Hello,

We sell teaching kits to schools and university control labs from a catalogue. We would like to add a two-wheel self-balancing robot chassis, on which students write and tune their own balance controller. We expect to sell 2,000 a year. It ships with its drives but without battery or controller.

Students add 200 g of battery and boards. The battery is a two-cell 7.4 V pack of up to 60 × 35 × 30 mm, held by a 15 mm strap. Our controller board fixes with M2 screws on a 62 × 31.5 mm pattern. It has a six-way JST PH socket for each wheel's drive, supplies 3.3 V logic and can give each drive 2 A.

The chassis must fit a tray compartment 140 mm wide, 60 mm deep and 100 mm high, and weigh no more than 300 g as shipped. On a level floor it should reach 0.75 m/s with torque in hand for balancing. One lesson measures stall on the bench, where each wheel must give 0.12 N m. The controller must be able to read travel in steps of 0.2 mm or finer.

It runs indoors on classroom floors, and must clear a cable cover 10 mm high that passes between the wheels. Students will let it fall, so it should survive a 10 cm drop onto its wheels with everything fitted. A technician should be able to change a complete drive with one screwdriver, without soldering or gluing.

We are a small-parts machine shop with a hand assembly bench. We can look after four dedicated moulds at most for this product, and the bench has only hand presses and simple fixtures.

Regards

**Design reasoning**

**What the floor and the lesson ask for**

With 200 g added to about 265 g of chassis, the robot weighs 0.465 kg, or 2.3 N on each wheel. A rubber tyre can't push much harder than its load, so on a 24 mm radius the floor takes about 0.055 N m. The 0.12 N m is therefore a bench load, but every piece from motor to tyre has to carry it.

The drop is the structural case. From 10 cm the energy is 0.465 × 9.81 × 0.1 = 0.46 J. The frame is stiff, so I count on only 2 mm of give from tyres, wheels and frame together. The peak is then 2 × 0.46 / 0.002 = 460 N, or 230 N a wheel.

**Two drives on one line**

Both wheels must turn on one axis. A gearbox with an offset output is simpler, but it hangs the motor above, below or beside the axle. I put the output back on the motor's centre line. The drive is then a cylinder about the axle, and one unit turned end for end serves both sides. Two of them lie tail to tail, and the robot is 123 mm wide over the tyres.

The gearbox is 25 mm across. A 48 mm tyre leaves 24 − 12.5 = 11.5 mm under it, whatever the lean. A 40 mm tyre would leave 7.5 mm and hit the cable cover.

Battery and controller go above the axle on two identical decks, 80 × 50 × 3 mm. Slung below, the pack would use up the ground clearance. Posts 40 mm long leave 37.9 mm over the bracket screws' heads for the 30 mm pack; 30 mm posts would leave 27.9 mm.

**Motor and ratio**

I buy a 310-size brushed motor for 7.4 V: 9,500 rpm free, 2.8 mN m at 0.5 A, and 9 mN m stalled at 1.4 A. That is inside the driver's 2 A.

Each mesh is 10 teeth into 21, and four meshes pass about 73%. Three meshes give 9.3:1 and only about 0.066 N m at stall. Five give 41:1 and 0.58 m/s even unloaded. Four give 19.45:1, and 9 × 19.45 × 0.73 = 128 mN m.

At rated torque, 0.04 N m at the wheel, the motor's straight speed line gives 336 rpm, or 0.84 m/s. I also rate the wheel at 400 rpm, or 1.0 m/s, but that line leaves only about 0.023 N m there, so the rated speed and the rated torque don't come together.

**Four meshes inside a 25 mm tube**

The train runs from the motor pinion to a cluster on the first pin, one on the second, another on the first, and back to the centre. The teeth are module 0.4, on centres of 6.24 mm. The second pin stands 7.23 mm from the axis, so the middle cluster clears motor pinion, output wheel and sleeve by about 0.2 mm radially, even if it floats.

At stall the last mesh carries 120 / 4.23 = 28 N. The six clusters are metal injection moulded in 42CrMo4 and hardened. The pinion's teeth start right at the wheel's face, where a hob couldn't run out, and a separate pressed-on pinion would squeeze the running bore. The motor pinion sees only 9 / 2.01 = 4.5 N, so it is hobbed brass, pressed on the shaft.

The pins are hardened bearing steel, ground, pressed into the rear plate up to a collar and held at the far end by the front plate. Both plates are turned from brass, then milled and drilled; a turned brass sleeve sits on their spigots. Two M2 screws tie the box together. Brass spacers hold the middle cluster at its height.

**The overhung wheel**

The last gear is cut on the output shaft, which is 42CrMo4, hardened and ground. Its 3.98 mm journal runs in a bought flanged bronze bush, 6 mm long. A thrust face inside, and a shim and E-clip outside, hold it endways.

The tyre's middle is 9.8 mm outside the bush. At 230 N the bush's outer end carries 230 × 15.8 / 6 = 606 N. The shaft is weakest where its flat begins: 230 × 6.3 / 2.0 = 725 MPa. I estimate that it yields near 330 N at the tyre. A second bearing further out would fill the space that the wheel's hub needs.

The rim is moulded ABS with five spokes, each a pair of ribs 10 mm deep. Ribs 4 mm deep would stand 5.5 mm outside the tyre's middle, and one spoke taking the whole drop would see 230 × 5.5 / 5.6 = 226 MPa. At 10 mm they stand 2.5 mm off, and it sees 230 × 2.5 / 32 + 230 / 19 = 30 MPa, which ABS bears. Its D-bore has three small ribs that crush as it is pushed on, so there is no set screw to work loose. The natural rubber tyre is moulded too; its 37 mm beads stretch about 5% onto the 39 mm rim and sit either side of a raised band. Rim, tyre and cluster make three moulds.

**Frame**

The decks are milled from glass-epoxy laminate. With the weight of pack and motors taken at the bracket screws, the drop bends the lower one over a net 33.4 mm width: 230 × 26.5 / 50 = 122 MPa. The laminate stands over 300 MPa, so it holds even if the holes double that. Acrylic decks would give more, say 4 mm in all, which halves the load to 115 N. That is still 61 MPa before the holes concentrate it, and acrylic breaks near 70 MPa. Aluminium wouldn't crack, but it could short a student's loose board; the laminate insulates. The hole pattern includes the 62 × 31.5 mm board, another of 49 × 42 mm, short slots, strap slots and a 16.5 × 7 mm opening for leads. The posts are hexagon brass, 4 mm across flats, tapped M2.5 at both ends.

Each drive hangs from a bent bracket in 3 mm 5052 aluminium. In the drop its weakest line runs through the pilot bore and the screw holes, where 10.9 mm of width is left. The wheel puts 230 × 11.3 / 16.4 = 158 MPa on it. The gearmotor, about 65 g centred 15 mm inboard and stopped at 460 / 0.465 = 990 m/s², adds 59. That is 217 MPa against a yield of about 190 MPa, so the bracket would stay bent; 4 mm sheet, not drawn yet, would see about 120 MPa. In 2 mm sheet the wheel alone would give 230 × 11.8 / 7.3 = 372 MPa. The bracket's nuts are clinched in, so a technician needs no spanner under the deck.

**Reading travel**

A magnet disc at the wheel with 13 pole pairs would give 52 edges a turn, or 2.9 mm a step. On the motor's rear shaft it gives 52 × 19.45 = 1,011, or 0.15 mm. Two Hall latches stand one and three quarter pole pairs apart, which gives direction as well. At a quarter or three quarters their 4.1 mm bodies would overlap. They sit on an FR4 board, round but for a tab under its socket, soldered to the motor's terminals. The six-way socket on it faces the rear and takes a 150 mm lead, which ships folded into a stick-on holder under the deck.

**Order of work**

The pinion goes on the motor first, then the encoder board and disc, each press backed on the shaft's other end. The rear plate with its pins is screwed to the motor, the gears are stacked and greased, and sleeve and front plate close the box. The pins find their countersinks before the last teeth meet, so the bench needs no alignment fixture. Bracketed drives go under the lower deck, then leads, wheels and upper deck. The gearbox is held while its wheel is pushed on, to spare the bracket.

To change a drive, the technician takes off the upper deck and the pack, unplugs the lead and undoes two bracket screws. Drive, bracket and wheel come away together.

**Check against the brief**

- Tray: met, at 123 × 50 × 91 mm in 140 × 60 × 100 mm.
- Mass: met by estimate, 265 g against 300 g; to be weighed.
- Payload: 2 N is a small static load. Balancing with it is to be tested with a controller.
- Speed: met by calculation, 0.84 m/s at rated torque against 0.75 m/s.
- Stall torque: to be tested. The motor and gears give 0.128 N m by calculation, but a drop of 0.5 V in the driver would use up that margin, so the buyer has to give its drop before the motor is settled. The weak piece is the rim: 0.12 N m puts 3 × 120 / (1.1² × 7.2) = 41 MPa on the edge of its flat, close to ABS's yield. The press fit's squeeze comes on top, so the hub needs that sum, and a metal insert if it fails, before its mould is made. Repeated stalls are to be tested.
- Travel step: met, 0.15 mm against 0.2 mm. The encoder sits ahead of the gears, though, and I estimate 2.5 degrees of lost motion at the wheel, about 1 mm at the tread, which it can't see. Whether that will do is to be asked of the buyer; if not, the output shaft needs a finer encoder.
- Cable cover: met upright, with 11.5 mm; missed beyond about 25 degrees of backward lean, where a corner of the encoder board comes below 10 mm. A question for the buyer before the rim and tyre moulds are made: must it clear the cover at a steeper lean? That would take a larger tyre, and coarser travel steps.
- Supply: met at stall, with 1.4 A of 2 A; the Hall latches run on 3.3 V. A full reversal at 0.84 m/s would draw 1.4 × (1 + 336 / 488) = 2.4 A for a moment, so a sheet in the box, not written yet, must tell students to limit the drive to 40% while a wheel still turns the other way. The reversal then draws 1.4 × (0.4 + 336 / 488) = 1.5 A. A controller written without that limit would overload the driver, so this stays open: the buyer has to say whether the board limits its own current. If not, it needs a limiter.
- Battery, strap and board: they fit, with 69 × 39 × 37.9 mm between the posts, 17 mm slots and holes at 62 × 31.5 mm. A pack strapped over the middle covers the lead opening, so the leads then go round the rear edge.
- Drop: missed by calculation. At 230 N a wheel the brackets see 217 MPa of about 190, so they need the 4 mm sheet before release. The lower deck sees 122 MPa of over 300 and the rims' spokes 30 of about 45; the shafts yield only near 330 N. The upper deck is the same piece as the lower and, with all 200 g at its middle, sees 0.2 × 990 × 74 / 4 / 50 = 73 MPa. But the 2 mm of give behind that load is an estimate, and the rim's barrel between two spokes isn't worked out. The loaded robot therefore has to be drop-tested, on rims milled from ABS, before the rim mould is made. A fall from a desk may still bend a shaft or a bracket.
- Changing a drive: met, with one cross-head screwdriver.
- Moulds: met, three of four.
- Volume and bench: not shown. Work times for 2,000 a year and the force to clinch the nuts on a hand press are to be worked out.

design.py (build123d, millimetres) builds the pieces and their assembly, and ends with product, the parts list, where each made piece names the folder of its shop programs. Its other words: bodies: what moves as one, the first standing still; joins: how the copies of a body hold; joints: a tree, each at 0 in the pose drawn; couples: gears, screws, belts and cables; rolls: how it runs on the floor; rocks: how it rocks; cables: drawn only; order: each copy with the way it comes from, and how far; show: about six seconds of the product at work; along: threaded on before the wire is fixed; carries: the load of its use; yearly: how many are made in a year; spec: the ratings, loads, sizes and flows of such a product; drives: what moves each axis; tools: tool points with their payload; balances: it walks, flies, swims or balances; tolerances: datums, sizes and fits that matter, by piece. Part 1 of 2:

FILE: design.py
from math import acos, atan, atan2, cos, degrees, hypot, pi, radians, sin, tan

from build123d import *


# Chassis
TYRE_D, TYRE_W, TRACK = 48, 16, 107
AXLE_Z = TYRE_D / 2
DECK_L, DECK_W, DECK_T, DECK_R = 80, 50, 3, 2
DECK_RISE = 19  # axle to the lower deck's underside
POST_AF, POST_L, POST_GRID = 4, 40, (74, 44)
POST_THREAD_L, POST_DRILL_L = 7, 9
M2, M2_PITCH, M2_CLEAR = 2, 0.4, 2.2
M25, M25_PITCH, M25_CLOSE, M25_CLEAR = 2.5, 0.45, 2.7, 2.9
DRILL_POINT = 118
BRACKET_GRID = (54, 14.5)
SPARE_D = 2.4  # holes for the user's boards
SPARE_ROW = (31, 31.5)
SPARE_GRID, SPARE_SHIFT = (49, 42), 8.5
SHORT_SLOT_L, SHORT_SLOT_GRID = 3.6, (39, 37.5)
STRAP_SLOT_L, STRAP_SLOT_SPAN = 17, 45
OPENING_L, OPENING_W = 16.5, 7  # for the leads' plugs; the second passes with the first lead held against the front wall
BRACKET_W, BRACKET_T, BRACKET_BEND_R = 25, 3, 3
BRACKET_REACH, BRACKET_CORNER_R, BRACKET_BORE = 18.5, 2, 8.3
CLINCH_HOLE = 4.2  # for a self-clinching nut M2.5

# Gearbox
BOX_D, REAR_T, SLEEVE_L, FRONT_T, SEAM = 25, 3.5, 9, 3.5, 0.1
SLEEVE_BORE, SPIGOT_D, SPIGOT_H = 23.8, 23.75, 0.8
POCKET_D, PIN_POCKET_DS, POCKET_DEPTH = 10.6, (5.8, 4.5), 1.3  # in the front plate, round the output wheel and each pin
RECESS_DS, RECESS_DEPTH = (9.6, 4.5), 1.5  # in the rear plate, round each pin
BOSS_D, BOSS_H = 8, 3  # pilot for the bracket
SCREW_PCD, TIE_ANGLE = 17, 125  # face of a 25 mm gearmotor and of a 310 motor
MOTOR_PILOT, HEAD_BORE, HEAD_DEPTH = 6.5, 4.4, 2.3
SINK_D, SINK_DROP = 4.7, 0.1  # for ISO 10642 M2
LEAD_IN, CHAMFER, EDGE = 0.3, 0.2, 0.1  # of seats and tooth ends, of shaft ends, and of the smallest pieces
PIN_HOLE, PIN_D, PIN_SEAT_D = 2, 1.98, 2.02  # H7 in plates and gears; the pin's journal and pressed seat
PIN_L, PIN_SEAT_L, PIN_COLLAR_D, PIN_COLLAR_T = 15.6, 2.6, 2.8, 0.3
BUSH_BORE, BUSH_SEAT, BUSH_D, BUSH_L = 4, 6, 6.02, 6  # seat H7, bush r7; its bore is H7 once pressed in on a mandrel
FLANGE_D, FLANGE_T, FLANGE_ROOM = 8, 1, 8.3  # the bush's flange, sunk flush
MODULE, PRESSURE_ANGLE, BACKLASH, ROOT_FILLET = 0.4, 20, 0.015, 0.1  # BACKLASH comes off each gear
PINION_TEETH, PINION_SHIFT, WHEEL_TEETH, WHEEL_SHIFT, CENTRES = 10, 0.4, 21, -0.3, 6.24
OUTER_PIN_R = 7.23  # the middle cluster's tips clear the motor pinion, the output wheel and the sleeve by 0.2, however it floats
LAYER, STAGES = 2.4, 4  # axial step from mesh to mesh
WHEEL_W, OUTPUT_W, TIP_D, TIP_L = 1.4, 2.4, 3.2, 0.2  # TIP: the plain end of a cluster, which takes its thrust
MOTOR_PINION_L, PINION_LAP, SPACER_D, SPACER_BORE = 3, 0.6, 3, 2.05
JOURNAL_D, CLIP_LAND, THRUST_D, THRUST_T, END_PLAY = 3.98, 0.75, 6, 0.3, 0.1
SHAFT_D, SHAFT_OUT, FLAT_AT, FLAT_L = 2.98, 15, 1, 8.5  # 3 mm D-shaft
WASHER_BORE, WASHER_D, WASHER_T, CLIP_GROOVE_D, CLIP_GROOVE_W = 4.05, 8, 0.5, 3.2, 0.65  # DIN 988 4 x 8 and DIN 6799 3.2
MESH_RATIO = WHEEL_TEETH / PINION_TEETH
PINION_TIP = MODULE * (PINION_TEETH + 2 + 2 * PINION_SHIFT)
WHEEL_TIP = MODULE * (WHEEL_TEETH + 2 + 2 * WHEEL_SHIFT)
CLUSTER_L = 2 * LAYER

# Motor
CAN_D, CAN_L, CAN_EDGE_R, SKIRT_L, SKIRT_D = 24.4, 16, 0.8, 2.5, 24
NOTCH_W, NOTCH_L, NOTCH_AT, STAKE_W, STAKE_DEPTH = 2.4, 1.7, 1, 3.6, 0.4
CAN_WALL, NOSE_D, NOSE_H, CAN_COLLAR_D, CAN_THREAD_L = 0.8, 6.45, 1.5, 3.2, 2
ROTOR_SHAFT_D, ROTOR_KNURL_D, ROTOR_BUSH_D, ROTOR_BUSH_L = 2, 2.02, 4.5, 2  # the pinion's seat is knurled
ROTOR_BUSH_BORE, ROTOR_COLLAR_D, ROTOR_FLOAT = 2.03, 3.2, 0.15  # a thrust collar stands this far from each bush
CAP_FLOOR, CAP_H, CAP_WALL, CAP_BOSS_H = 1.2, 4, 1.2, 1
FIELD_BORE, FIELD_L, CORE_D, CORE_L, CORE_AT = 17, 7.5, 16.2, 5, 9.5  # CORE_AT: from the tail
CORE_HUB_D, POLE_W, SHOE_T, SHOE_GAP = 4.6, 3.2, 1, 1.6
COIL_FROM, COIL_TO, COIL_T = 2.4, 6, 2.1  # 295 turns of 0.14 wire on each pole, in delta
COMMUTATOR_D, COMMUTATOR_L, COMMUTATOR_AT, COMMUTATOR_SLIT = 3.6, 3.3, 1.5, 0.2
VARISTOR_D, VARISTOR_T = 7.5, 0.6
TERMINAL_SPAN, TERMINAL_W, TERMINAL_T, TERMINAL_OUT = 19, 1.5, 0.4, 3
BRUSH_T, BRUSH_W, BRUSH_AT = 0.15, 1.5, 2.2
CAN_BORE = CAN_D - 2 * CAN_WALL

# Encoder
BOARD_D, BOARD_T = 24, 1.2
BOARD_HOLE, BOARD_TAB_W, BOARD_TAB_REACH, BOARD_R, TERMINAL_HOLE = 4.4, 18, 14.6, 1, 1.8
DISC_D, DISC_T, DISC_GAP, DISC_HOLE = 14, 2, 6, 1.8
POLE_PAIRS, DISC_SKIN, BOND_LINE = 13, 0.5, 0.025
DISC_HUB_D, DISC_HUB_END, DISC_FLANGE_D, DISC_FLANGE_T = 3.6, 4.2, 6, 0.8  # the disc's nylon hub
DISC_BORE, DISC_STOP_AT, DISC_STOP_D = 1.97, 1, 1.2  # the hub grips the shaft, and its lip stops on the shaft's end
HALL_R, HALL_W, HALL_T, HALL_H, HALL_BEVEL, HALL_BACK = 8.5, 4.1, 1.5, 3.2, 0.6, 0.55  # TO-92S
HALL_PITCH, HALL_LEAD, HALL_HOLE, HALL_LEAD_OUT = 1.27, 0.4, 0.75, 0.5
HALL_SPREAD = 1.75 * 360 / POLE_PAIRS  # puts the two channels in quadrature
HALL_ANGLES = [270 + way * HALL_SPREAD / 2 for way in (-1, 1)]
WAYS, WAY_PITCH, CONTACT_W, CONTACT_GRIP = 6, 2, 0.5, 0.45  # JST PH
SOCKET_W, SOCKET_DEEP, SOCKET_H, SOCKET_MOUTH, SOCKET_TAIL = 15.9, 6, 5.5, 13.8, 2.6  # JST S6B-PH-SM4-TB
PLUG_W, PLUG_L, PLUG_H, PLUG_IN, KEY_W, KEY_H = 13.8, 6.85, 4.5, 4.8, 6, 0.5  # JST PHR-6
WIRE_D, RIBBON_PITCH, WIRE_BEND_R = 0.9, 1, 2.75
LOOP_X, LANE_X, TURN_Y, STOW_Y = 27, 6.5, -11, 14  # a 150 mm lead, laid under the deck until a controller is fitted
HOLDER_L, HOLDER_W, HOLDER_T, HOLDER_GAP, TONGUE_W = 20, 8, 1, 0.85, 4  # its tongue pinches the wires
HOLDER_X, HOLDER_Y = 10.5, 8

# Wheel
RIM_D, RIM_BORE, LIP_BORE, RIM_W, RIM_EDGE, DRAFT = 39, 36.2, 35.6, 15, 0.3, 0.75
BAND_D, BAND_W = 40.2, 10.4  # lies between the tyre's beads
SPOKES, SPOKE_SPAN, RIB_W, RIB_DEPTH, RIB_FILLET = 5, 5, 1.1, 10, 0.5
KNEE_R, DISH, SLOT_TIP_R, SLOT_TIP_W, ROOT_R, ROOT_W = 9, 1.8, 5.2, 1.1, 3.6, 2.7
CAP_D, CAP_RISE, DIMPLE_D, DIMPLE_R, DIMPLE_DEPTH = 4.4, 0.3, 1.2, 3.5, 0.6
RIM_BOSS_D, HUB_BACK, HUB_BORE, HUB_ROUND_L = 7, 7, 3.2, 1  # the D-bore for the 3 mm D-shaft
HUB_GRIP, HUB_SCATTER = 0.1, 0.05  # the bore's flat and crush ribs are this much tight on the shaft, and moulded within this
HUB_RIBS, HUB_CREST_W, HUB_FLANK = 3, 0.1, 0.3  # V-shaped crush ribs
HUB_CREST_D = SHAFT_D - HUB_GRIP
HUB_CORE_D, HUB_CORE_L = 1.8, 2  # cored on past the bore's floor, so that the cap doesn't sink
CROWN_DROP, SHOULDER_R, TREAD_T, BEAD_D = 0.5, 2, 2, 37  # the beads are stretched 5% on the rim
GROOVE_W, GROOVE_PITCH, GROOVE_DEPTH = 0.5, 1.7, 0.5
SIPE_PAIRS, SIPE_FLOOR_R, SIPE_BEND_R = 15, 23.2, 1.1
LONG_SIPE = [(1.8, -4.5), (2.7, -1.9), (4.7, 1.5), (6.6, 0.6)]  # across the tread, round the tread; it branches off the outer groove
SHORT_SIPE = [(3.6, -1), (4.6, 0.7), (6.4, 0)]

# Stations along the axle, from the middle of the robot outward
BOX_FACE = 40.7
SLEEVE_END = BOX_FACE - FRONT_T
SLEEVE_START = SLEEVE_END - SLEEVE_L
MOTOR_FACE = SLEEVE_START - REAR_T
MOTOR_TAIL = MOTOR_FACE - CAN_L
BOARD_BACK = MOTOR_TAIL - CAP_BOSS_H
BOARD_FACE = BOARD_BACK - BOARD_T
RECESS_FLOOR = SLEEVE_START + SPIGOT_H - RECESS_DEPTH
TRAIN_START = RECESS_FLOOR + PIN_COLLAR_T
BUSH_START = SLEEVE_END - SPIGOT_H + POCKET_DEPTH
SHAFT_START = BUSH_START - END_PLAY - THRUST_T - OUTPUT_W
SHAFT_END = BOX_FACE + SHAFT_OUT
WASHER_AT = BOX_FACE + BOSS_H + END_PLAY
PINION_END = TRAIN_START + WHEEL_W + PINION_LAP
SHAFT_L = SHAFT_END - SHAFT_START
CLIP_GROOVE_AT = WASHER_AT + WASHER_T - SHAFT_START
JOURNAL_END = CLIP_GROOVE_AT + CLIP_GROOVE_W + CLIP_LAND

UP = (Align.CENTER, Align.CENTER, Align.MIN)


def polar(radius, angle):
    return radius * cos(radians(angle)), radius * sin(radians(angle))


def corners(grid):
    return [(x * grid[0] / 2, y * grid[1] / 2) for x in (-1, 1) for y in (-1, 1)]


PINS = [(CENTRES, 0), polar(OUTER_PIN_R, degrees(acos(OUTER_PIN_R / 2 / CENTRES)))]  # CENTRES apart
FACE_SCREWS = [(0, way * SCREW_PCD / 2) for way in (-1, 1)]
TIE_SCREWS = [polar(way * SCREW_PCD / 2, TIE_ANGLE) for way in (-1, 1)]
TERMINALS = [(way * TERMINAL_SPAN / 2, 0) for way in (-1, 1)]
WAY_OFFSETS = [(k - (WAYS - 1) / 2) * WAY_PITCH for k in range(WAYS)]
HALL_PLACES = [Rot(0, 0, angle + 90) * Pos(0, -HALL_R) for angle in HALL_ANGLES]


def half_section(points):
    """The (radius, z) outline of a round piece, as a sketch to revolve about Z."""
    with BuildSketch(Plane.XZ) as sketch:
        with BuildLine():
            Polyline(*points, close=True)
        make_face()
    return sketch.sketch


def ring_points(bore, outside, length, edge):
    """Half section of a ring with its four edges broken."""
    a, b = bore / 2, outside / 2
    return [(a + edge, 0), (b - edge, 0), (b, edge), (b, length - edge), (b - edge, length), (a + edge, length), (a, length - edge), (a, edge)]


def tooth_outline(teeth, shift):
    """An involute spur gear with a tooth on +X."""
    pitch_r = MODULE * teeth / 2
    base_r, tip_r, root_r = pitch_r * cos(radians(PRESSURE_ANGLE)), pitch_r + MODULE * (1 + shift), pitch_r - MODULE * (1.25 - shift)
    thickness = MODULE * (pi / 2 + 2 * shift * tan(radians(PRESSURE_ANGLE))) - BACKLASH

    def involute(roll):
        return roll - atan(roll)

    foot = degrees(thickness / 2 / pitch_r + involute(tan(radians(PRESSURE_ANGLE))))
    rolls = [tan(acos(base_r / tip_r)) * part for part in (0, 0.4, 0.6, 0.8, 1)]
    flank = [(base_r * hypot(1, roll), foot - degrees(involute(roll))) for roll in rolls]
    tip, step = flank[-1][1], 360 / teeth
    with BuildSketch() as sketch:
        with BuildLine():
            for middle in (k * step for k in range(teeth)):
                for way in (-1, 1):
                    Line(polar(root_r, middle + way * foot), polar(base_r, middle + way * foot))
                    Spline(*[polar(r, middle + way * half) for r, half in flank])
                CenterArc((0, 0), tip_r, middle - tip, 2 * tip)
                CenterArc((0, 0), root_r, middle + foot, step - 2 * foot)
        make_face()
        fillet(sketch.vertices().filter_by(lambda v: hypot(v.X, v.Y) < root_r + 0.01), ROOT_FILLET)
    return sketch.sketch


def tooth_end_chamfer(tip_d, z, way):
    """The sketch that, revolved, bevels the teeth of a gear on its face at z, which looks that way along Z."""
    r = tip_d / 2
    return half_section([(r - LEAD_IN, z), (r + LEAD_IN, z), (r + LEAD_IN, z - 2 * way * LEAD_IN)])


# ---------------------------------------------------------------- chassis


def make_deck():
    with BuildPart() as deck:
        with BuildSketch():
            RectangleRounded(DECK_L, DECK_W, DECK_R)
            SlotOverall(OPENING_L, OPENING_W, mode=Mode.SUBTRACT)
            with GridLocations(0, STRAP_SLOT_SPAN, 1, 2):
                SlotOverall(STRAP_SLOT_L, SPARE_D, mode=Mode.SUBTRACT)
            with GridLocations(*SHORT_SLOT_GRID, 2, 2):
                SlotOverall(SHORT_SLOT_L, SPARE_D, mode=Mode.SUBTRACT)
        extrude(amount=DECK_T)
        with Locations(*corners(POST_GRID)):
            Hole(M25_CLOSE / 2)
        with Locations(*corners(BRACKET_GRID)):
            Hole(M25_CLEAR / 2)
        with GridLocations(*SPARE_ROW, 3, 2):
            Hole(SPARE_D / 2)
        with Locations((SPARE_SHIFT, 0)), GridLocations(*SPARE_GRID, 2, 2):
            Hole(SPARE_D / 2)
    return deck.part


def make_post():
    thread_r, drill_r = M25 / 2, (M25 - M25_PITCH) / 2
    point = drill_r / tan(radians(DRILL_POINT / 2))
    tapped_hole = half_section([(0, 0), (thread_r + EDGE, 0), (thread_r, EDGE), (thread_r, POST_THREAD_L), (drill_r, POST_THREAD_L), (drill_r, POST_DRILL_L), (0, POST_DRILL_L + point)])
    with BuildPart() as post:
        with BuildSketch():
            RegularPolygon(POST_AF / 2, 6, major_radius=False)
        extrude(amount=POST_L)
        revolve(tapped_hole, Axis.Z, mode=Mode.SUBTRACT)
        revolve(tapped_hole.mirror(Plane.XY.offset(POST_L / 2)), Axis.Z, mode=Mode.SUBTRACT)
    return post.part


def make_bracket():
    """Origin: on the axle, in the face that the gearbox is screwed to."""
    under = DECK_RISE - BRACKET_T
    with BuildPart() as bracket:
        with BuildSketch(Plane.XZ) as side:
            Polygon((0, 0), (BRACKET_T, 0), (BRACKET_T, DECK_RISE), (-BRACKET_REACH, DECK_RISE), (-BRACKET_REACH, under), (0, under), align=None)
            fillet(side.vertices().sort_by_distance((0, under, 0))[0], BRACKET_BEND_R)
            fillet(side.vertices().sort_by_distance((BRACKET_T, DECK_RISE, 0))[0], BRACKET_BEND_R + BRACKET_T)
        extrude(amount=BRACKET_W / 2, both=True)
        fillet(bracket.edges().filter_by(Axis.Z).group_by(Axis.X)[0], BRACKET_CORNER_R)
        with BuildSketch(Plane.YZ):
            Circle(BRACKET_W / 2)
        extrude(amount=BRACKET_T)
        with BuildSketch(Plane.YZ):
            Circle(BRACKET_BORE / 2)
            with GridLocations(SCREW_PCD, 0, 2, 1):
                Circle(M25_CLEAR / 2)
        extrude(amount=BRACKET_T, mode=Mode.SUBTRACT)
        with Locations((BRACKET_GRID[0] / 2 - BOX_FACE, 0, DECK_RISE)), GridLocations(0, BRACKET_GRID[1], 1, 2):
            Hole(CLINCH_HOLE / 2)
    return bracket.part


# ---------------------------------------------------------------- wheel


def rim_barrel_points():
    slope, half, band = tan(radians(DRAFT)), RIM_W / 2, BAND_W / 2
    outside = [(RIM_D / 2 - RIM_EDGE, half), (RIM_D / 2, half - RIM_EDGE), (RIM_D / 2 + slope * (half - band), band), (BAND_D / 2 - slope * band, band)]
    return [(RIM_BORE / 2, half), *outside, (BAND_D / 2, 0), *[(r, -z) for r, z in outside[::-1]], (RIM_BORE / 2 + slope * RIM_W, -half)]


def rim_face_points():
    """The outer face from the axis to the lip: a low cap, a dish up to the spokes' knees, then flat."""
    half = RIM_W / 2
    floor = half - DISH - CAP_RISE
    return [(0, half - DISH), (CAP_D / 2 - CAP_RISE, half - DISH), (CAP_D / 2, floor), (KNEE_R, half), ((RIM_BORE + RIM_D) / 4, half)]


def make_rim():
    """Origin: the middle of the wheel; +Z points away from the robot. It is pushed on until the shaft's end meets the floor of its bore."""
    half, slope, far = RIM_W / 2, tan(radians(DRAFT)), RIM_D
    face = rim_face_points()
    inner, outer = (SPOKE_SPAN - RIB_W) / 2, (SPOKE_SPAN + RIB_W) / 2
    slot = [(SLOT_TIP_R, -SLOT_TIP_W / 2), (KNEE_R + RIB_W / 4, -inner), (far, -inner), (far, inner), (KNEE_R + RIB_W / 4, inner), (SLOT_TIP_R, SLOT_TIP_W / 2)]
    flank = [Vector(ROOT_R, ROOT_W / 2), Vector(KNEE_R - RIB_W / 4, outer), Vector(far, outer)]
    window = flank + [Vector(p.X, -p.Y).rotate(Axis.Z, 360 / SPOKES) for p in flank[::-1]]
    mouth, floor, boss_top = -HUB_BACK, SHAFT_END - TRACK / 2, half - RIB_DEPTH
    bore, flat, ramp = HUB_BORE / 2, FLAT_AT - HUB_GRIP / 2, mouth + HUB_ROUND_L
    crest, rib_from = HUB_CREST_D / 2, ramp + HUB_ROUND_L
    with BuildPart() as rim:
        revolve(half_section(face + [(face[-1][0], half - RIB_DEPTH), (KNEE_R, half - RIB_DEPTH), (0, half - RIB_DEPTH - DISH)]), Axis.Z)
        for opening in (slot, window):
            with BuildSketch(Plane.XY.offset(half)) as openings:
                with PolarLocations(0, SPOKES):
                    Polygon(*opening, align=None)
                Circle(LIP_BORE / 2, mode=Mode.INTERSECT)
                fillet(openings.vertices(), RIB_FILLET)
            extrude(amount=-RIB_DEPTH - DISH, taper=-DRAFT, mode=Mode.SUBTRACT)
        revolve(half_section(rim_barrel_points()), Axis.Z)
        revolve(half_section([(0, mouth), (RIM_BOSS_D / 2 - slope * (boss_top - mouth), mouth), (RIM_BOSS_D / 2, boss_top), (0, boss_top)]), Axis.Z)
        revolve(half_section([(0, mouth), (bore + LEAD_IN, mouth), (bore, mouth + LEAD_IN), (bore, floor), (0, floor)]), Axis.Z, mode=Mode.SUBTRACT)
        with Locations((0, 0, floor)):
            Cylinder(HUB_CORE_D / 2, HUB_CORE_L, align=UP, mode=Mode.SUBTRACT)
        with BuildSketch(Plane.XY.offset(rib_from)):  # crush ribs opposite the flat and on both sides, each with a lead-in
            with PolarLocations(crest - HUB_CREST_W / 2, HUB_RIBS, 180, 90 * HUB_RIBS):
                Rectangle(HUB_FLANK, HUB_FLANK, rotation=-45, align=(Align.MIN, Align.MIN))
        extrude(amount=floor - rib_from)
        revolve(half_section([(0, rib_from), (bore, rib_from), (crest, rib_from + HUB_ROUND_L), (crest, floor), (0, floor)]), Axis.Z, mode=Mode.SUBTRACT)
        with BuildSketch(Plane.YZ):  # the bore's flat, with a ramp that turns the shaft into line
            Polygon((bore, ramp), (bore, floor), (flat, floor), (flat, ramp + HUB_ROUND_L), align=None)
        extrude(amount=bore, both=True)
        with Locations((0, 0, half - DISH - DIMPLE_DEPTH)), PolarLocations(DIMPLE_R, SPOKES):
            Cylinder(DIMPLE_D / 2, DISH, align=UP, mode=Mode.SUBTRACT)
    return rim.part


def make_tyre():
    half, r, bead_r = TYRE_W / 2, TYRE_D / 2, BEAD_D / 2
    shoulder = r - CROWN_DROP
    wall = shoulder - SHOULDER_R - RIM_EDGE
    with BuildPart() as tyre:
        with BuildSketch(Plane.XZ) as section:
            with BuildLine():
                ThreePointArc((shoulder, -half), (r, 0), (shoulder, half))
                for way in (-1, 1):
                    Polyline((shoulder, way * half), (wall, way * half), (bead_r, way * (RIM_W / 2 - RIM_EDGE)), (bead_r, way * BAND_W / 2), (r - TREAD_T, way * BAND_W / 2))
                Line((r - TREAD_T, -BAND_W / 2), (r - TREAD_T, BAND_W / 2))
            make_face()
            fillet(section.vertices().group_by(Axis.X)[-1], SHOULDER_R)
            fillet(section.vertices().filter_by(lambda v: abs(v.X - r + TREAD_T) < 0.01), TREAD_T / 2)
            with Locations((r, 0)), GridLocations(0, GROOVE_PITCH, 1, 3):
                SlotOverall(2 * GROOVE_DEPTH, GROOVE_W, mode=Mode.SUBTRACT)
        revolve(axis=Axis.Z)
        for path, start in ((LONG_SIPE, 0), (SHORT_SIPE, 180 / SIPE_PAIRS)):
            with BuildSketch(Plane.YZ.offset(SIPE_FLOOR_R), mode=Mode.PRIVATE) as sipes:
                with BuildLine():
                    FilletPolyline(*[(along, across) for across, along in path], radius=SIPE_BEND_R)
                    offset(amount=GROOVE_W / 2)
                make_face()
                mirror(about=Plane.XZ)
            cutter = extrude(sipes.sketch, TREAD_T, dir=(1, 0, 0), mode=Mode.PRIVATE)
            with PolarLocations(0, SIPE_PAIRS, start):
                add(cutter, mode=Mode.SUBTRACT)
    return tyre.part


# ---------------------------------------------------------------- gearbox


def make_rear_plate():
    """Origin: the face that lies on the motor."""
    r, spigot, bore, top = BOX_D / 2, SPIGOT_D / 2, MOTOR_PILOT / 2, REAR_T + SPIGOT_H
    with BuildPart() as plate:
        revolve(half_section([(bore + LEAD_IN, 0), (r - SEAM, 0), (r, SEAM), (r, REAR_T - SEAM), (r - SEAM, REAR_T), (spigot, REAR_T), (spigot, top - LEAD_IN),
                              (spigot - LEAD_IN, top), (bore, top), (bore, LEAD_IN)]), Axis.Z)
        with Locations((0, 0, top)):
            with Locations(*FACE_SCREWS):
                CounterBoreHole(M2_CLEAR / 2, HEAD_BORE / 2, HEAD_DEPTH)
            with Locations(*TIE_SCREWS):
                CounterSinkHole(M2 / 2, M2 / 2 + EDGE, counter_sink_angle=90)
        for pin, recess_d in zip(PINS, RECESS_DS):
            with Locations((*pin, top - RECESS_DEPTH)):
                Cylinder(recess_d / 2, RECESS_DEPTH, align=UP, mode=Mode.SUBTRACT)
                CounterSinkHole(PIN_HOLE / 2, PIN_HOLE / 2 + EDGE, counter_sink_angle=90)
    return plate.part


def make_sleeve():
    with BuildPart() as sleeve:
        revolve(half_section(ring_points(SLEEVE_BORE, BOX_D, SLEEVE_L, SEAM)), Axis.Z)
    return sleeve.part


def make_front_plate():
    """Origin: the shoulder that lies on the sleeve. The pins find their countersinks, and so place it, before the output wheel meets its pinion."""
    r, spigot, bore, boss = BOX_D / 2, SPIGOT_D / 2, BUSH_SEAT / 2, BOSS_D / 2
    floor, top = POCKET_DEPTH - SPIGOT_H, FRONT_T + BOSS_H
    seat = floor + FLANGE_T
    with BuildPart() as plate:
        revolve(half_section([(bore + LEAD_IN, seat), (FLANGE_ROOM / 2, seat), (FLANGE_ROOM / 2, floor), (POCKET_D / 2, floor), (POCKET_D / 2, -SPIGOT_H),
                              (spigot - LEAD_IN, -SPIGOT_H), (spigot, LEAD_IN - SPIGOT_H), (spigot, 0), (r - SEAM, 0), (r, SEAM), (r, FRONT_T - SEAM), (r - SEAM, FRONT_T),
                              (boss, FRONT_T), (boss, top - LEAD_IN), (boss - LEAD_IN, top), (bore, top), (bore, seat + LEAD_IN)]), Axis.Z)
        with Locations((0, 0, FRONT_T)):
            with Locations(*FACE_SCREWS):
                CounterSinkHole(M25 / 2, M25 / 2 + EDGE, counter_sink_angle=90)
            with Locations(*TIE_SCREWS):
                CounterSinkHole(M2_CLEAR / 2, SINK_D / 2, counter_sink_angle=90)
        for pin, pocket_d in zip(PINS, PIN_POCKET_DS):
            with Locations(Location((*pin, floor), (180, 0, 0))):
                Cylinder(pocket_d / 2, POCKET_DEPTH, align=UP, mode=Mode.SUBTRACT)
                CounterSinkHole(PIN_HOLE / 2, PIN_HOLE / 2 + LEAD_IN, counter_sink_angle=90)
    return plate.part


def make_motor_pinion():
    """It is pressed on until the flat ram meets the end of the motor's shaft."""
    with BuildPart() as pinion:
        extrude(tooth_outline(PINION_TEETH, PINION_SHIFT), MOTOR_PINION_L)
        revolve(half_section(ring_points(PIN_HOLE, 2 * PINION_TIP, MOTOR_PINION_L, CHAMFER)), Axis.Z, mode=Mode.INTERSECT)
        revolve(tooth_end_chamfer(PINION_TIP, MOTOR_PINION_L, 1), Axis.Z, mode=Mode.SUBTRACT)
    return pinion.part


def make_cluster_gear():
    """Wheel and pinion in one piece. Origin: the wheel's back, which goes onto the pin first."""
    r, teeth_end = PIN_HOLE / 2, CLUSTER_L - TIP_L
    with BuildPart() as cluster:
        extrude(tooth_outline(WHEEL_TEETH, WHEEL_SHIFT), WHEEL_W)
        extrude(tooth_outline(PINION_TEETH, PINION_SHIFT), teeth_end)
        revolve(tooth_end_chamfer(PINION_TIP, teeth_end, 1), Axis.Z, mode=Mode.SUBTRACT)
        Cylinder(TIP_D / 2, CLUSTER_L, align=UP)
        revolve(half_section([(0, 0), (r + LEAD_IN, 0), (r, LEAD_IN), (r, CLUSTER_L - EDGE), (r + EDGE, CLUSTER_L), (0, CLUSTER_L)]), Axis.Z, mode=Mode.SUBTRACT)
    return cluster.part


def make_spacer():
    with BuildPart() as spacer:
        revolve(half_section(ring_points(SPACER_BORE, SPACER_D, LAYER, EDGE)), Axis.Z)
    return spacer.part


def gear_pin_points():
    seat, collar, r, top = PIN_SEAT_D / 2, PIN_COLLAR_D / 2, PIN_D / 2, PIN_SEAT_L + PIN_COLLAR_T
    return [(seat - LEAD_IN, 0), (seat, LEAD_IN), (seat, PIN_SEAT_L), (collar, PIN_SEAT_L), (collar, top), (r, top), (r, PIN_L - LEAD_IN), (r - LEAD_IN, PIN_L)]


def make_gear_pin():
    """Origin: the end of the seat, which is pressed into the rear plate up to the collar."""
    with BuildPart() as pin:
        revolve(half_section(gear_pin_points() + [(0, PIN_L), (0, 0)]), Axis.Z)
    return pin.part


def output_shaft_points():
    """From the thrust face outward: the journal, a cone, and the wheel's seat."""
    journal, r, thrust = JOURNAL_D / 2, SHAFT_D / 2, OUTPUT_W + THRUST_T
    return [(THRUST_D / 2, thrust), (journal, thrust), (journal, JOURNAL_END), (r, JOURNAL_END + journal - r), (r, SHAFT_L - LEAD_IN), (r - LEAD_IN, SHAFT_L)]


def make_output_shaft():
    """The last gear wheel is cut on the shaft. Origin: that wheel's inner face; the flat looks along +Y."""
    with BuildPart() as shaft:
        extrude(tooth_outline(WHEEL_TEETH, WHEEL_SHIFT), OUTPUT_W)
        revolve(tooth_end_chamfer(WHEEL_TIP, 0, -1), Axis.Z, mode=Mode.SUBTRACT)
        revolve(half_section([(0, OUTPUT_W), (THRUST_D / 2, OUTPUT_W), *output_shaft_points(), (0, SHAFT_L)]), Axis.Z)
        with BuildSketch(Plane.XY.offset(CLIP_GROOVE_AT)):
            Circle(JOURNAL_D)
            Circle(CLIP_GROOVE_D / 2, mode=Mode.SUBTRACT)
        extrude(amount=CLIP_GROOVE_W, mode=Mode.SUBTRACT)
        with Locations((0, FLAT_AT, SHAFT_L - FLAT_L)):
            Box(SHAFT_D, SHAFT_D, FLAT_L, align=(Align.CENTER, Align.MIN, Align.MIN), mode=Mode.SUBTRACT)
    return shaft.part


# ---------------------------------------------------------------- encoder


def make_encoder_board():
    with BuildPart() as board:
        with BuildSketch() as outline:
            Circle(BOARD_D / 2)
            Rectangle(BOARD_TAB_W, BOARD_TAB_REACH, align=(Align.CENTER, Align.MIN))
            fillet(outline.vertices().filter_by(lambda v: v.Y > 1), BOARD_R)
        extrude(amount=BOARD_T)
        Hole(BOARD_HOLE / 2)
        with Locations(*TERMINALS):
            Hole(TERMINAL_HOLE / 2)
        with Locations(*HALL_PLACES), GridLocations(HALL_PITCH, 0, 3, 1):
            Hole(HALL_HOLE / 2)
    return board.part


def make_magnet_disc():
    """Origin: its outer face. It is bonded to its hub, and doesn't touch the shaft."""
    with BuildPart() as disc:
        Cylinder(DISC_D / 2, DISC_T, align=UP)
        chamfer(disc.edges().filter_by(GeomType.CIRCLE), CHAMFER)
        with Locations((0, 0, DISC_T)):
            CounterBoreHole(DISC_HOLE / 2, DISC_HUB_D / 2 + BOND_LINE, DISC_T - DISC_SKIN)
    return disc.part


def make_disc_hub():
    """Origin: the disc's outer face."""
    r, bore, lip, flange = DISC_HUB_D / 2, DISC_BORE / 2, DISC_STOP_D / 2, DISC_FLANGE_D / 2
    with BuildPart() as hub:
        revolve(half_section([(lip, DISC_SKIN), (r, DISC_SKIN), (r, DISC_T), (flange, DISC_T), (flange, DISC_T + DISC_FLANGE_T), (r, DISC_T + DISC_FLANGE_T), (r, DISC_HUB_END),
                              (bore + LEAD_IN, DISC_HUB_END), (bore, DISC_HUB_END - LEAD_IN), (bore, DISC_STOP_AT), (lip, DISC_STOP_AT)]), Axis.Z)
    return hub.part


def make_hall_latch():
    """Origin: the middle lead, on the board. The bevelled sensing face looks along +Y; the supply lead is on +X, the output on -X."""
    with BuildPart() as latch:
        with Locations((0, -HALL_BACK)):
            Box(HALL_W, HALL_T, HALL_H, align=(Align.CENTER, Align.MIN, Align.MIN))
        chamfer(latch.edges().filter_by(Axis.Z).group_by(Axis.Y)[-1], HALL_BEVEL)
        with BuildSketch(), GridLocations(HALL_PITCH, 0, 3, 1):
            Rectangle(HALL_LEAD, HALL_LEAD)
        extrude(amount=-BOARD_T - HALL_LEAD_OUT)
    return latch.part


def plug_outline():
    """The plug across its wires, with the key that lets it in one way round only."""
    with BuildSketch(Plane.XZ) as sketch:
        Rectangle(PLUG_W, PLUG_H)
        Rectangle(KEY_W, PLUG_H / 2 + KEY_H, align=(Align.CENTER, Align.MIN))
    return sketch.sketch


def make_socket():
    """Origin: the middle of the mouth, which looks along +Y."""
    with BuildPart() as socket:
        Box(SOCKET_W, SOCKET_DEEP, SOCKET_H, align=(Align.CENTER, Align.MAX, Align.CENTER))
        extrude(plug_outline(), PLUG_IN, dir=(0, -1, 0), mode=Mode.SUBTRACT)
        with GridLocations(WAY_PITCH, 0, WAYS, 1):
            with Locations((0, -PLUG_IN, 0)):
                Box(CONTACT_W, PLUG_IN - 1, CONTACT_W, align=(Align.CENTER, Align.MIN, Align.CENTER))
            with Locations((0, -SOCKET_DEEP, -SOCKET_H / 2)):
                Box(CONTACT_W, SOCKET_TAIL, CONTACT_W, align=(Align.CENTER, Align.MAX, Align.MIN))
    return socket.part


def make_plug():
    """Origin: the middle of the nose; the wires leave along +Y."""
    with BuildPart() as plug:
        extrude(plug_outline(), PLUG_L, dir=(0, 1, 0))
        with GridLocations(WAY_PITCH, 0, WAYS, 1):
            Box(CONTACT_GRIP, PLUG_IN, CONTACT_GRIP, align=(Align.CENTER, Align.MIN, Align.CENTER), mode=Mode.SUBTRACT)
    return plug.part


# ---------------------------------------------------------------- the bought 310 motor; origin: the can's tail


def make_motor_can():
    r, face = CAN_D / 2, CAN_L - CAN_WALL
    with BuildPart() as can:
        revolve(half_section([(CAN_BORE / 2, 0), (SKIRT_D / 2, 0), (SKIRT_D / 2, SKIRT_L), (r, SKIRT_L), (r, CAN_L), (NOSE_D / 2, CAN_L), (NOSE_D / 2, CAN_L + NOSE_H),
                              (ROTOR_BUSH_D / 2, CAN_L + NOSE_H), (ROTOR_BUSH_D / 2, face), (CAN_BORE / 2, face)]), Axis.Z)
        fillet(can.edges().filter_by(GeomType.CIRCLE).filter_by_position(Axis.Z, CAN_L - EDGE, CAN_L + EDGE).sort_by(SortBy.RADIUS)[-1], CAN_EDGE_R)
        with Locations((0, 0, CAN_L - CAN_THREAD_L)), Locations(*FACE_SCREWS):
            Cylinder(CAN_COLLAR_D / 2, CAN_THREAD_L, align=UP)
            Hole(M2 / 2)
        with Locations((0, -r, NOTCH_AT)):
            Box(NOTCH_W, 3 * CAN_WALL, NOTCH_L, align=UP, mode=Mode.SUBTRACT)
        with Locations((0, -r, 0)):  # the rim is staked behind the cap's lug
            Box(STAKE_W, 3 * CAN_WALL, STAKE_DEPTH, align=UP, mode=Mode.SUBTRACT)
    return can.part


def make_brush_cap():
    with BuildPart() as cap:
        Cylinder(CAN_BORE / 2, CAP_H, align=UP)
        with Locations((0, -CAN_BORE / 2, NOTCH_AT)):  # the lug that keys the cap in the can
            Box(NOTCH_W, CAN_WALL, NOTCH_L, align=UP)
        with Locations((0, 0, CAP_FLOOR)):
            Cylinder(CAN_BORE / 2 - CAP_WALL, CAP_H, align=UP, mode=Mode.SUBTRACT)
        with BuildSketch():  # the encoder board lies on the rim and the bush's boss
            Circle(CAN_BORE / 2)
            Circle(CAN_BORE / 2 - CAP_WALL, mode=Mode.SUBTRACT)
            Circle(NOSE_D / 2)
        extrude(amount=-CAP_BOSS_H)
        Hole(ROTOR_BUSH_D / 2)
        with Locations(*TERMINALS):
            Box(TERMINAL_T, TERMINAL_W, CAP_H, align=UP, mode=Mode.SUBTRACT)
    return cap.part


def make_brush():
    """A terminal with the leaf that lies on the commutator."""
    foot = TERMINAL_SPAN / 2
    touch = degrees(acos((COMMUTATOR_D + BRUSH_T) / 2 / foot))
    with BuildPart() as brush:
        with Locations((foot, 0, -TERMINAL_OUT)):
            Box(TERMINAL_T, TERMINAL_W, TERMINAL_OUT + BRUSH_AT + BRUSH_W, align=UP)
        with Locations(Location((foot, 0, BRUSH_AT), (0, 0, touch + 90))):
            Box(foot + 1, BRUSH_T, BRUSH_W, align=(Align.MIN, Align.CENTER, Align.MIN))
    return brush.part


def make_ring(bore, outside, length):
    with BuildPart() as ring:
        Cylinder(outside / 2, length, align=UP)
        Hole(bore / 2)
    return ring.part


def make_rotor():
    tail = DISC_GAP / 2 + DISC_STOP_AT
    rear_stop, front_stop = ROTOR_BUSH_L - CAP_BOSS_H + ROTOR_FLOAT, CAN_L + NOSE_H - ROTOR_BUSH_L - ROTOR_FLOAT
    with BuildPart() as rotor:
        with BuildSketch(Plane.XY.offset(CORE_AT)):
            Circle(CORE_D / 2)
            Circle(CORE_D / 2 - SHOE_T, mode=Mode.SUBTRACT)
            with PolarLocations(CORE_D / 2, 3, 60):
                Rectangle(3 * SHOE_T, SHOE_GAP, mode=Mode.SUBTRACT)
            Circle(CORE_HUB_D / 2)
            with PolarLocations(0, 3):
                Rectangle((CORE_D - SHOE_T) / 2, POLE_W, align=(Align.MIN, Align.CENTER))
        extrude(amount=CORE_L / 2, both=True)
        with Locations((0, 0, tail - MOTOR_TAIL)):
            Cylinder(ROTOR_SHAFT_D / 2, PINION_END - tail, align=UP)
        for start, end in ((rear_stop, COMMUTATOR_AT), (CORE_AT, front_stop)):
            with Locations((0, 0, start)):
                Cylinder(ROTOR_COLLAR_D / 2, end - start, align=UP)
        with Locations((0, 0, PINION_END - MOTOR_PINION_L - MOTOR_TAIL)):
            Cylinder(ROTOR_KNURL_D / 2, MOTOR_PINION_L, align=UP)
        chamfer(rotor.edges().group_by(Axis.Z)[0] + rotor.edges().group_by(Axis.Z)[-1], CHAMFER)
    return rotor.part


def make_coil():
    with BuildPart() as coil:
        with BuildSketch(Plane.YZ.offset(COIL_FROM)), Locations((0, CORE_AT)):
            RectangleRounded(POLE_W + 2 * COIL_T, CORE_L + 2 * COIL_T, COIL_T)
            Rectangle(POLE_W, CORE_L, mode=Mode.SUBTRACT)
        extrude(amount=COIL_TO - COIL_FROM)
    return coil.part


def make_commutator():
    with BuildPart() as commutator:
        Cylinder(COMMUTATOR_D / 2, COMMUTATOR_L, align=UP)
        Hole(ROTOR_SHAFT_D / 2)
        with PolarLocations(COMMUTATOR_D / 2, 3):
            Box(3 * COMMUTATOR_SLIT, COMMUTATOR_SLIT, COMMUTATOR_L, align=UP, mode=Mode.SUBTRACT)
    return commutator.part


# ---------------------------------------------------------------- standard parts


def make_pan_screw(d, length):
    """ISO 7045, cross recess."""
    head_d, head_h = {M2: (4, 1.6), M25: (5, 2.1)}[d]
    with BuildPart() as screw:
        Cylinder(head_d / 2, head_h, align=UP)
        fillet(screw.edges().group_by(Axis.Z)[-1], 0.6 * head_h)
        with Locations((0, 0, -length)):
            Cylinder(d / 2, length, align=UP)
        chamfer(screw.edges().group_by(Axis.Z)[0], 0.12 * d)
        for plane in (Plane.XZ, Plane.YZ):
            with BuildSketch(plane):
                Polygon((-0.6 * d, head_h), (-0.2 * d, 0.3 * head_h), (0.2 * d, 0.3 * head_h), (0.6 * d, head_h), align=None)
            extrude(amount=0.12 * d, both=True, mode=Mode.SUBTRACT)
    return screw.part


def make_tie_screw():
    """ISO 10642 M2x14."""
    head_r, r, length, key = 2.25, M2 / 2, 14, 1.3
    with BuildPart() as screw:
        revolve(half_section([(0, 0), (head_r, 0), (r, r - head_r), (r, CHAMFER - length), (r - CHAMFER, -length), (0, -length)]), Axis.Z)
        with BuildSketch():
            RegularPolygon(key / 2, 6, major_radius=False)
        extrude(amount=-0.9, mode=Mode.SUBTRACT)
    return screw.part


def make_nut():
    """Self-clinching nut M2.5."""
    body_d, body_h, shank_h = 6.3, 1.5, 0.9
    with BuildPart() as nut:
        Cylinder(body_d / 2, body_h, align=UP)
        with Locations((0, 0, -shank_h)):
            Cylinder(CLINCH_HOLE / 2, shank_h, align=UP)
        Hole(M25 / 2)
    return nut.part


def make_lead_holder():
    """Origin: the middle of the adhesive face. The tongue is open toward +X."""
    with BuildPart() as holder:
        Box(HOLDER_L, HOLDER_W, HOLDER_T, align=UP)
        with Locations((0, 0, HOLDER_T)):
            Box(HOLDER_L, TONGUE_W, HOLDER_GAP + HOLDER_T, align=UP)
            with Locations((2 * HOLDER_T, 0)):
                Box(HOLDER_L, TONGUE_W, HOLDER_GAP, align=UP, mode=Mode.SUBTRACT)
    return holder.part


def make_output_bush():
    """Origin: the flange's thrust face."""
    with BuildPart() as bush:
        revolve(half_section(ring_points(BUSH_BORE, BUSH_D, BUSH_L, LEAD_IN)), Axis.Z)
        revolve(half_section(ring_points(BUSH_BORE + 2 * LEAD_IN, FLANGE_D, FLANGE_T, EDGE)), Axis.Z)
    return bush.part


def make_e_clip():
    """DIN 6799 3.2."""
    outside, thickness, mouth = 7, 0.6, 2.7
    with BuildPart() as clip:
        with BuildSketch():
            Circle(outside / 2)
            Circle(CLIP_GROOVE_D / 2, mode=Mode.SUBTRACT)
            Rectangle(outside, mouth, align=(Align.MIN, Align.CENTER), mode=Mode.SUBTRACT)
        extrude(amount=thickness)
    return clip.part


# ---------------------------------------------------------------- places

SIDES = {"left": -1, "right": 1}
LOWER_DECK_Z = AXLE_Z + DECK_RISE
UPPER_DECK_Z = LOWER_DECK_Z + DECK_T + POST_L
RIBBON_BEND_R = WIRE_BEND_R + (WAYS - 1) * RIBBON_PITCH / 2  # on edge, at its middle
STOW_X = LANE_X + 2 * RIBBON_BEND_R
STOW_Z = LOWER_DECK_Z - PLUG_H / 2
SOCKET_AT = BOARD_FACE - SOCKET_H / 2
TRAIN = [(0, 0), PINS[0], PINS[1], PINS[0], (0, 0)]  # the axes of rotor, three clusters and output
MESH_ANGLES = [degrees(atan2(b[1] - a[1], b[0] - a[0])) for a, b in zip(TRAIN, TRAIN[1:])]
CLUSTERS = range(1, STAGES)


def both(station, *places):
    """Places in the left and then the right gearmotor, at that station along the axle."""
    return [Pos(0, 0, AXLE_Z) * Rot(0, 90 * way, 0) * Pos(0, 0, station) * place for way in SIDES.values() for place in places or [Location()]]


def at(points):
    return [Pos(*point) for point in points]


def gear_turn(k):
    """The angle at which the gear on axis k of the train meshes with the next; the output shaft stands at 0."""
    return MESH_ANGLES[k] - MESH_RATIO * (gear_turn(k + 1) - MESH_ANGLES[k]) if k < STAGES else 0

if __name__ == "__main__":
    deck, post, bracket, rim, tyre = make_deck(), make_post(), make_bracket(), make_rim(), make_tyre()
    rear_plate, sleeve, front_plate, output_shaft = make_rear_plate(), make_sleeve(), make_front_plate(), make_output_shaft()
    motor_pinion, cluster_gear, spacer = make_motor_pinion(), make_cluster_gear(), make_spacer()
    gear_pin, output_bush, washer, e_clip = make_gear_pin(), make_output_bush(), make_ring(WASHER_BORE, WASHER_D, WASHER_T), make_e_clip()
    can, cap, brush, rotor, coil, commutator = make_motor_can(), make_brush_cap(), make_brush(), make_rotor(), make_coil(), make_commutator()
    field, rotor_bush = make_ring(FIELD_BORE, CAN_BORE, FIELD_L), make_ring(ROTOR_BUSH_BORE, ROTOR_BUSH_D, ROTOR_BUSH_L)
    varistor = make_ring(COMMUTATOR_D, VARISTOR_D, VARISTOR_T)
    board, disc, disc_hub, hall, socket, plug = make_encoder_board(), make_magnet_disc(), make_disc_hub(), make_hall_latch(), make_socket(), make_plug()
    deck_screw, face_screw, motor_screw = make_pan_screw(M25, 8), make_pan_screw(M25, 6), make_pan_screw(M2, 4)
    tie_screw, nut, lead_holder = make_tie_screw(), make_nut(), make_lead_holder()

    over, flipped = Rot(180, 0, 0), Rot(0, 180, 0)
    clusters = [Pos(*TRAIN[k], (k - 1) * LAYER) * Rot(0, 0, gear_turn(k)) for k in CLUSTERS]

    assembly = Compound(children=[
        *[Pos(0, 0, z) * deck for z in (LOWER_DECK_Z, UPPER_DECK_Z)],  # Deck
        *[Pos(x, y, LOWER_DECK_Z + DECK_T) * post for x, y in corners(POST_GRID)],  # Post
        *[Pos(x, y, UPPER_DECK_Z + DECK_T) * deck_screw for x, y in corners(POST_GRID)],  # Top screw
        *[Pos(x, y, LOWER_DECK_Z) * over * deck_screw for x, y in corners(POST_GRID)],  # Bottom screw
        *[Pos(way * BOX_FACE, 0, AXLE_Z) * Rot(0, 0, 90 - 90 * way) * bracket for way in SIDES.values()],  # Bracket
        *[Pos(x, y, LOWER_DECK_Z + DECK_T) * deck_screw for x, y in corners(BRACKET_GRID)],  # Bracket screw
        *[Pos(x, y, LOWER_DECK_Z - BRACKET_T) * over * nut for x, y in corners(BRACKET_GRID)],  # Bracket nut
        *[place * face_screw for place in both(BOX_FACE + BRACKET_T, *at(FACE_SCREWS))],  # Face screw
        *[place * rim for place in both(TRACK / 2)],  # Rim
        *[place * tyre for place in both(TRACK / 2)],  # Tyre
        *[place * rear_plate for place in both(MOTOR_FACE)],  # Rear plate
        *[place * sleeve for place in both(SLEEVE_START)],  # Sleeve
        *[place * front_plate for place in both(SLEEVE_END)],  # Front plate
        *[place * motor_screw for place in both(SLEEVE_START + SPIGOT_H - HEAD_DEPTH, *at(FACE_SCREWS))],  # Motor screw
        *[place * tie_screw for place in both(BOX_FACE - SINK_DROP, *at(TIE_SCREWS))],  # Tie screw
        *[place * gear_pin for place in both(RECESS_FLOOR - PIN_SEAT_L, *at(PINS))],  # Gear pin
        *[place * motor_pinion for place in both(PINION_END - MOTOR_PINION_L, Rot(0, 0, gear_turn(0)))],  # Motor pinion
        *[place * cluster_gear for place in both(TRAIN_START, *clusters)],  # Cluster gear
        *[place * spacer for place in both(TRAIN_START, Pos(*PINS[1]), Pos(*PINS[1], LAYER + CLUSTER_L + 2 * END_PLAY))],  # Spacer
        *[place * output_shaft for place in both(SHAFT_START)],  # Output shaft
        *[place * output_bush for place in both(BUSH_START)],  # Output bush
        *[place * washer for place in both(WASHER_AT)],  # Thrust washer
        *[place * e_clip for place in both(WASHER_AT + WASHER_T)],  # Shaft clip
        *[place * can for place in both(MOTOR_TAIL)],  # Motor can
        *[place * cap for place in both(MOTOR_TAIL)],  # Brush cap
        *[place * brush for place in both(MOTOR_TAIL, Location(), Rot(0, 0, 180))],  # Brush
        *[place * field for place in both(MOTOR_TAIL + CORE_AT - FIELD_L / 2)],  # Field magnet
        *[place * rotor_bush for place in both(0, Pos(0, 0, BOARD_BACK), Pos(0, 0, MOTOR_FACE + NOSE_H - ROTOR_BUSH_L))],  # Rotor bush
        *[place * rotor for place in both(MOTOR_TAIL)],  # Rotor
        *[place * coil for place in both(MOTOR_TAIL, *PolarLocations(0, 3))],  # Coil
        *[place * commutator for place in both(MOTOR_TAIL + COMMUTATOR_AT)],  # Commutator
        *[place * varistor for place in both(MOTOR_TAIL + COMMUTATOR_AT + COMMUTATOR_L - VARISTOR_T)],  # Varistor ring
        *[place * board for place in both(BOARD_BACK, flipped)],  # Encoder board
        *[place * hall for place in both(BOARD_FACE, *[flipped * spot for spot in HALL_PLACES])],  # Hall latch
        *[place * socket for place in both(SOCKET_AT, flipped * Pos(0, SOCKET_MOUTH))],  # Socket
        *[place * disc for place in both(DISC_GAP / 2)],  # Magnet disc
        *[place * disc_hub for place in both(DISC_GAP / 2)],  # Disc hub
        *[place * plug for place in both(SOCKET_AT, flipped * Pos(0, SOCKET_MOUTH - PLUG_IN))],  # Motor plug
        *[Pos(way * STOW_X, STOW_Y + PLUG_L, STOW_Z) * over * plug for way in SIDES.values()],  # Controller plug
        *[Pos(way * HOLDER_X, HOLDER_Y, LOWER_DECK_Z) * over * Rot(0, 0, 90 - 90 * way) * lead_holder for way in SIDES.values()],  # Lead holder
    ])


# ---------------------------------------------------------------- product


def of(side, piece, each=1):
    """The copies of a piece on one side, which has so many of them."""
    return [f"{piece}-{list(SIDES).index(side) * each + k + 1}" for k in range(each)]


def one(side, piece):
    return of(side, piece)[0]


def every(piece, count):
    return [f"{piece}-{k + 1}" for k in range(count)]


def gears(side):
    """From the motor to the wheel; each drives the next."""
    return of(side, "Motor pinion") + of(side, "Cluster gear", STAGES - 1) + of(side, "Output shaft")


def magnet(side):
    return of(side, "Magnet disc") + of(side, "Disc hub")


def armature(side):
    return of(side, "Rotor") + of(side, "Coil", 3) + of(side, "Commutator") + of(side, "Varistor ring")


def stator(side):
    return of(side, "Motor can") + of(side, "Brush cap") + of(side, "Brush", 2) + of(side, "Field magnet") + of(side, "Rotor bush", 2)


def train_names(side):
    """The bodies of a gear train and their joints, from the rotor to the wheel."""
    return [f"{side} rotor", *[f"{side} cluster {k}" for k in CLUSTERS], f"{side} wheel"]


def train_bodies(side):
    rotor = armature(side) + of(side, "Motor pinion") + magnet(side)
    wheel = [one(side, piece) for piece in ("Output shaft", "Shaft clip", "Rim", "Tyre")]
    return dict(zip(train_names(side), [rotor, *[[gears(side)[k]] for k in CLUSTERS], wheel]))


def train_joints(side):
    way = SIDES[side]
    stations = [MOTOR_FACE, *[TRAIN_START + k * LAYER for k in CLUSTERS], BOX_FACE]
    return [{"name": name, "type": "hinge", "on": "frame", "moves": name, "at": [way * station, y, AXLE_Z - way * x], "axis": [1, 0, 0]}
            for name, (x, y), station in zip(train_names(side), TRAIN, stations)][::-1]


def train_couples(side):
    names = train_names(side)
    return [{"follows": names[k], "drive": names[k + 1], "ratio": -MESH_RATIO, "between": gears(side)[k:k + 2]} for k in reversed(range(STAGES))]


def side_joins(side):
    pressed = [("Motor pinion", "Rotor"), ("Disc hub", "Rotor"), ("Output bush", "Front plate"), ("Rim", "Output shaft")]
    return [*[[one(side, a), one(side, b), "press"] for a, b in pressed],
            [one(side, "Magnet disc"), one(side, "Disc hub"), "glue"],  # as bought
            [one(side, "Tyre"), one(side, "Rim"), "press"],  # its beads are stretched over the band and grip beside it
            [one(side, "Motor plug"), one(side, "Socket"), "press"],  # held by its friction lock and contact springs, and pulled out by hand
            *[[pin, one(side, "Rear plate"), "press"] for pin in of(side, "Gear pin", 2)],
            *[[nut, one(side, "Bracket"), "press"] for nut in of(side, "Bracket nut", 2)],  # clinched: the sheet flows into the nut's undercut
            *[[part, one(side, "Encoder board"), "solder"] for part in of(side, "Brush", 2) + of(side, "Hall latch", 2) + of(side, "Socket")],
            [one(side, "Lead holder"), "Deck-1", "glue"]]  # by its own adhesive pad


def put(copies, way=None, travel=20):
    return {"put": copies, "from": way, "travel": travel} if way else {"put": copies}


def side_groups(side):
    """What is built aside for one side: the gearbox's two ends, encoder, bracket, gearmotor and wheel."""
    out, inward = [SIDES[side], 0, 0], [-SIDES[side], 0, 0]
    spacers = of(side, "Spacer", 2)
    front = {"group": f"{side} front", "steps": [
        put(of(side, "Front plate")), put(of(side, "Output bush"), inward), put(of(side, "Output shaft"), inward, 25),
        put(of(side, "Thrust washer"), out), put(of(side, "Shaft clip"), [0, 0, SIDES[side]])]}
    rear = {"group": f"{side} rear", "steps": [put(of(side, "Rear plate")), put(of(side, "Gear pin", 2), out)]}
    encoder = {"group": f"{side} encoder", "steps": [put(of(side, "Encoder board")), put(of(side, "Socket"), inward), put(of(side, "Hall latch", 2), inward)]}
    bracket = {"group": f"{side} bracket", "steps": [put(of(side, "Bracket")), put(of(side, "Bracket nut", 2), DOWN)]}
    gearmotor = {"group": f"{side} gearmotor", "steps": [
        put(stator(side) + armature(side)),
        put(of(side, "Motor pinion"), out), put([f"@{side} encoder"], inward), put(magnet(side), inward),  # each press is backed on the shaft's other end
        put([f"@{side} rear"], out), put(of(side, "Motor screw", 2), out),
        put(spacers[:1], out), *[put([gears(side)[k]], out) for k in CLUSTERS], put(spacers[1:], out),  # then greased
        put(of(side, "Sleeve"), out), put([f"@{side} front"], out), put(of(side, "Tie screw", 2), out),
        put([f"@{side} bracket"], out, 35), put(of(side, "Face screw", 2), out)]}
    wheel = {"group": f"{side} wheel", "steps": [put(of(side, "Rim")), put(of(side, "Tyre"), out)]}
    return [front, rear, encoder, bracket, gearmotor, wheel]


def lead(side):
    """Six wires from the motor's plug: one bight behind the motor, up to the deck, forward through the holder, and back through it to the controller's plug."""
    way, wires, r = SIDES[side], [], RIBBON_BEND_R
    plug_y, top = SOCKET_MOUTH - PLUG_IN + PLUG_L, LOWER_DECK_Z - HOLDER_T - HOLDER_GAP / 2
    back, rise = plug_y + WIRE_BEND_R, top - WIRE_BEND_R
    for spot, colour in zip(WAY_OFFSETS[::-way], ("red", "blue", "green", "yellow", "black", "white")):
        lane = spot * RIBBON_PITCH / WAY_PITCH
        path = [((SOCKET_AT, plug_y, AXLE_Z + spot), (0, 1, 0)),
                ((SOCKET_AT + WIRE_BEND_R, back, AXLE_Z + spot), (1, 0, 0)),
                ((LANE_X + 2 * r, back, rise - 3 * r + lane), (1, 0, 0)),
                ((LOOP_X, back, rise - 3 * r + lane), (1, 0, 0)),
                ((LOOP_X + r - lane, back, rise - 2 * r), (0, 0, 1)),
                ((LOOP_X, back, rise - r - lane), (-1, 0, 0)),
                ((LANE_X + r, back, rise - r - lane), (-1, 0, 0)),
                ((LANE_X - lane, back, rise), (0, 0, 1)),
                ((LANE_X - lane, plug_y, top), (0, -1, 0)),
                ((LANE_X - lane, TURN_Y, top), (0, -1, 0)),
                ((LANE_X + r, TURN_Y - r - lane, top), (1, 0, 0)),
                ((STOW_X + lane, TURN_Y, top), (0, 1, 0)),
                ((STOW_X + lane, HOLDER_Y + TONGUE_W / 2, top), (0, 1, 0)),
                ((STOW_X + spot, STOW_Y, STOW_Z), (0, 1, 0))]
        wires.append({"d": WIRE_D, "finish": f"{colour} plastic", "through": [["frame", *[[way * x, y, z] for x, y, z in step]] for step in path]})
    return wires


MOTOR = "310 brushed DC motor 7.4 V 3.7 W, 9500 rpm, double shaft, field ring of ferrite Y10"
MAGNET = "encoder magnet disc 14 x 2 on a nylon hub, 13 pole pairs, Br 0.25 T, for a 2 mm shaft"
LEAD = "JST PH plug of the motor's power and encoder lead, 6 ways, 7.4 V 2 A"
RATED_TORQUE, PEAK_TORQUE, RATED_RPM = 0.04, 0.12, 400  # at the wheel
DOWN, ABOVE, BEHIND = [0, 0, -1], [0, 0, 1], [0, 1, 0]

product = {
    "name": "Two-wheel self-balancing robot chassis",
    "yearly": 2000,
    "pieces": {
        "Deck": {"folder": "deck", "material": "FR4", "finish": "#2b2b2e plastic"},
        "Post": {"folder": "post", "material": "brass C360", "finish": "brass"},
        "Bracket": {"folder": "bracket", "material": "aluminium 5052-H32", "finish": "black anodised"},
        "Rim": {"folder": "rim", "material": "ABS", "finish": "black plastic"},
        "Tyre": {"folder": "tyre", "material": "rubber NR", "finish": "black rubber"},
        "Rear plate": {"folder": "rear_plate", "material": "brass C360", "finish": "#c2c7ca nickel"},
        "Sleeve": {"folder": "sleeve", "material": "brass C360", "finish": "#c2c7ca nickel"},
        "Front plate": {"folder": "front_plate", "material": "brass C360", "finish": "#c2c7ca nickel"},
        "Motor pinion": {"folder": "motor_pinion", "material": "brass C360", "finish": "brass"},
        "Cluster gear": {"folder": "cluster_gear", "material": "alloy steel 42CrMo4", "finish": "steel"},
        "Gear pin": {"folder": "gear_pin", "material": "bearing steel 100Cr6", "finish": "steel"},
        "Spacer": {"folder": "spacer", "material": "brass C360", "finish": "brass"},
        "Output shaft": {"folder": "output_shaft", "material": "alloy steel 42CrMo4", "finish": "steel"},
        "Encoder board": {"folder": "encoder_board", "material": "FR4", "finish": "#1d5c3a plastic"},
        **{f"{name} screw": {"bought": "ISO7045 M2.5x8", "finish": "blackened steel"} for name in ("Top", "Bottom", "Bracket")},
        "Bracket nut": {"bought": "CLINCH M2.5"},
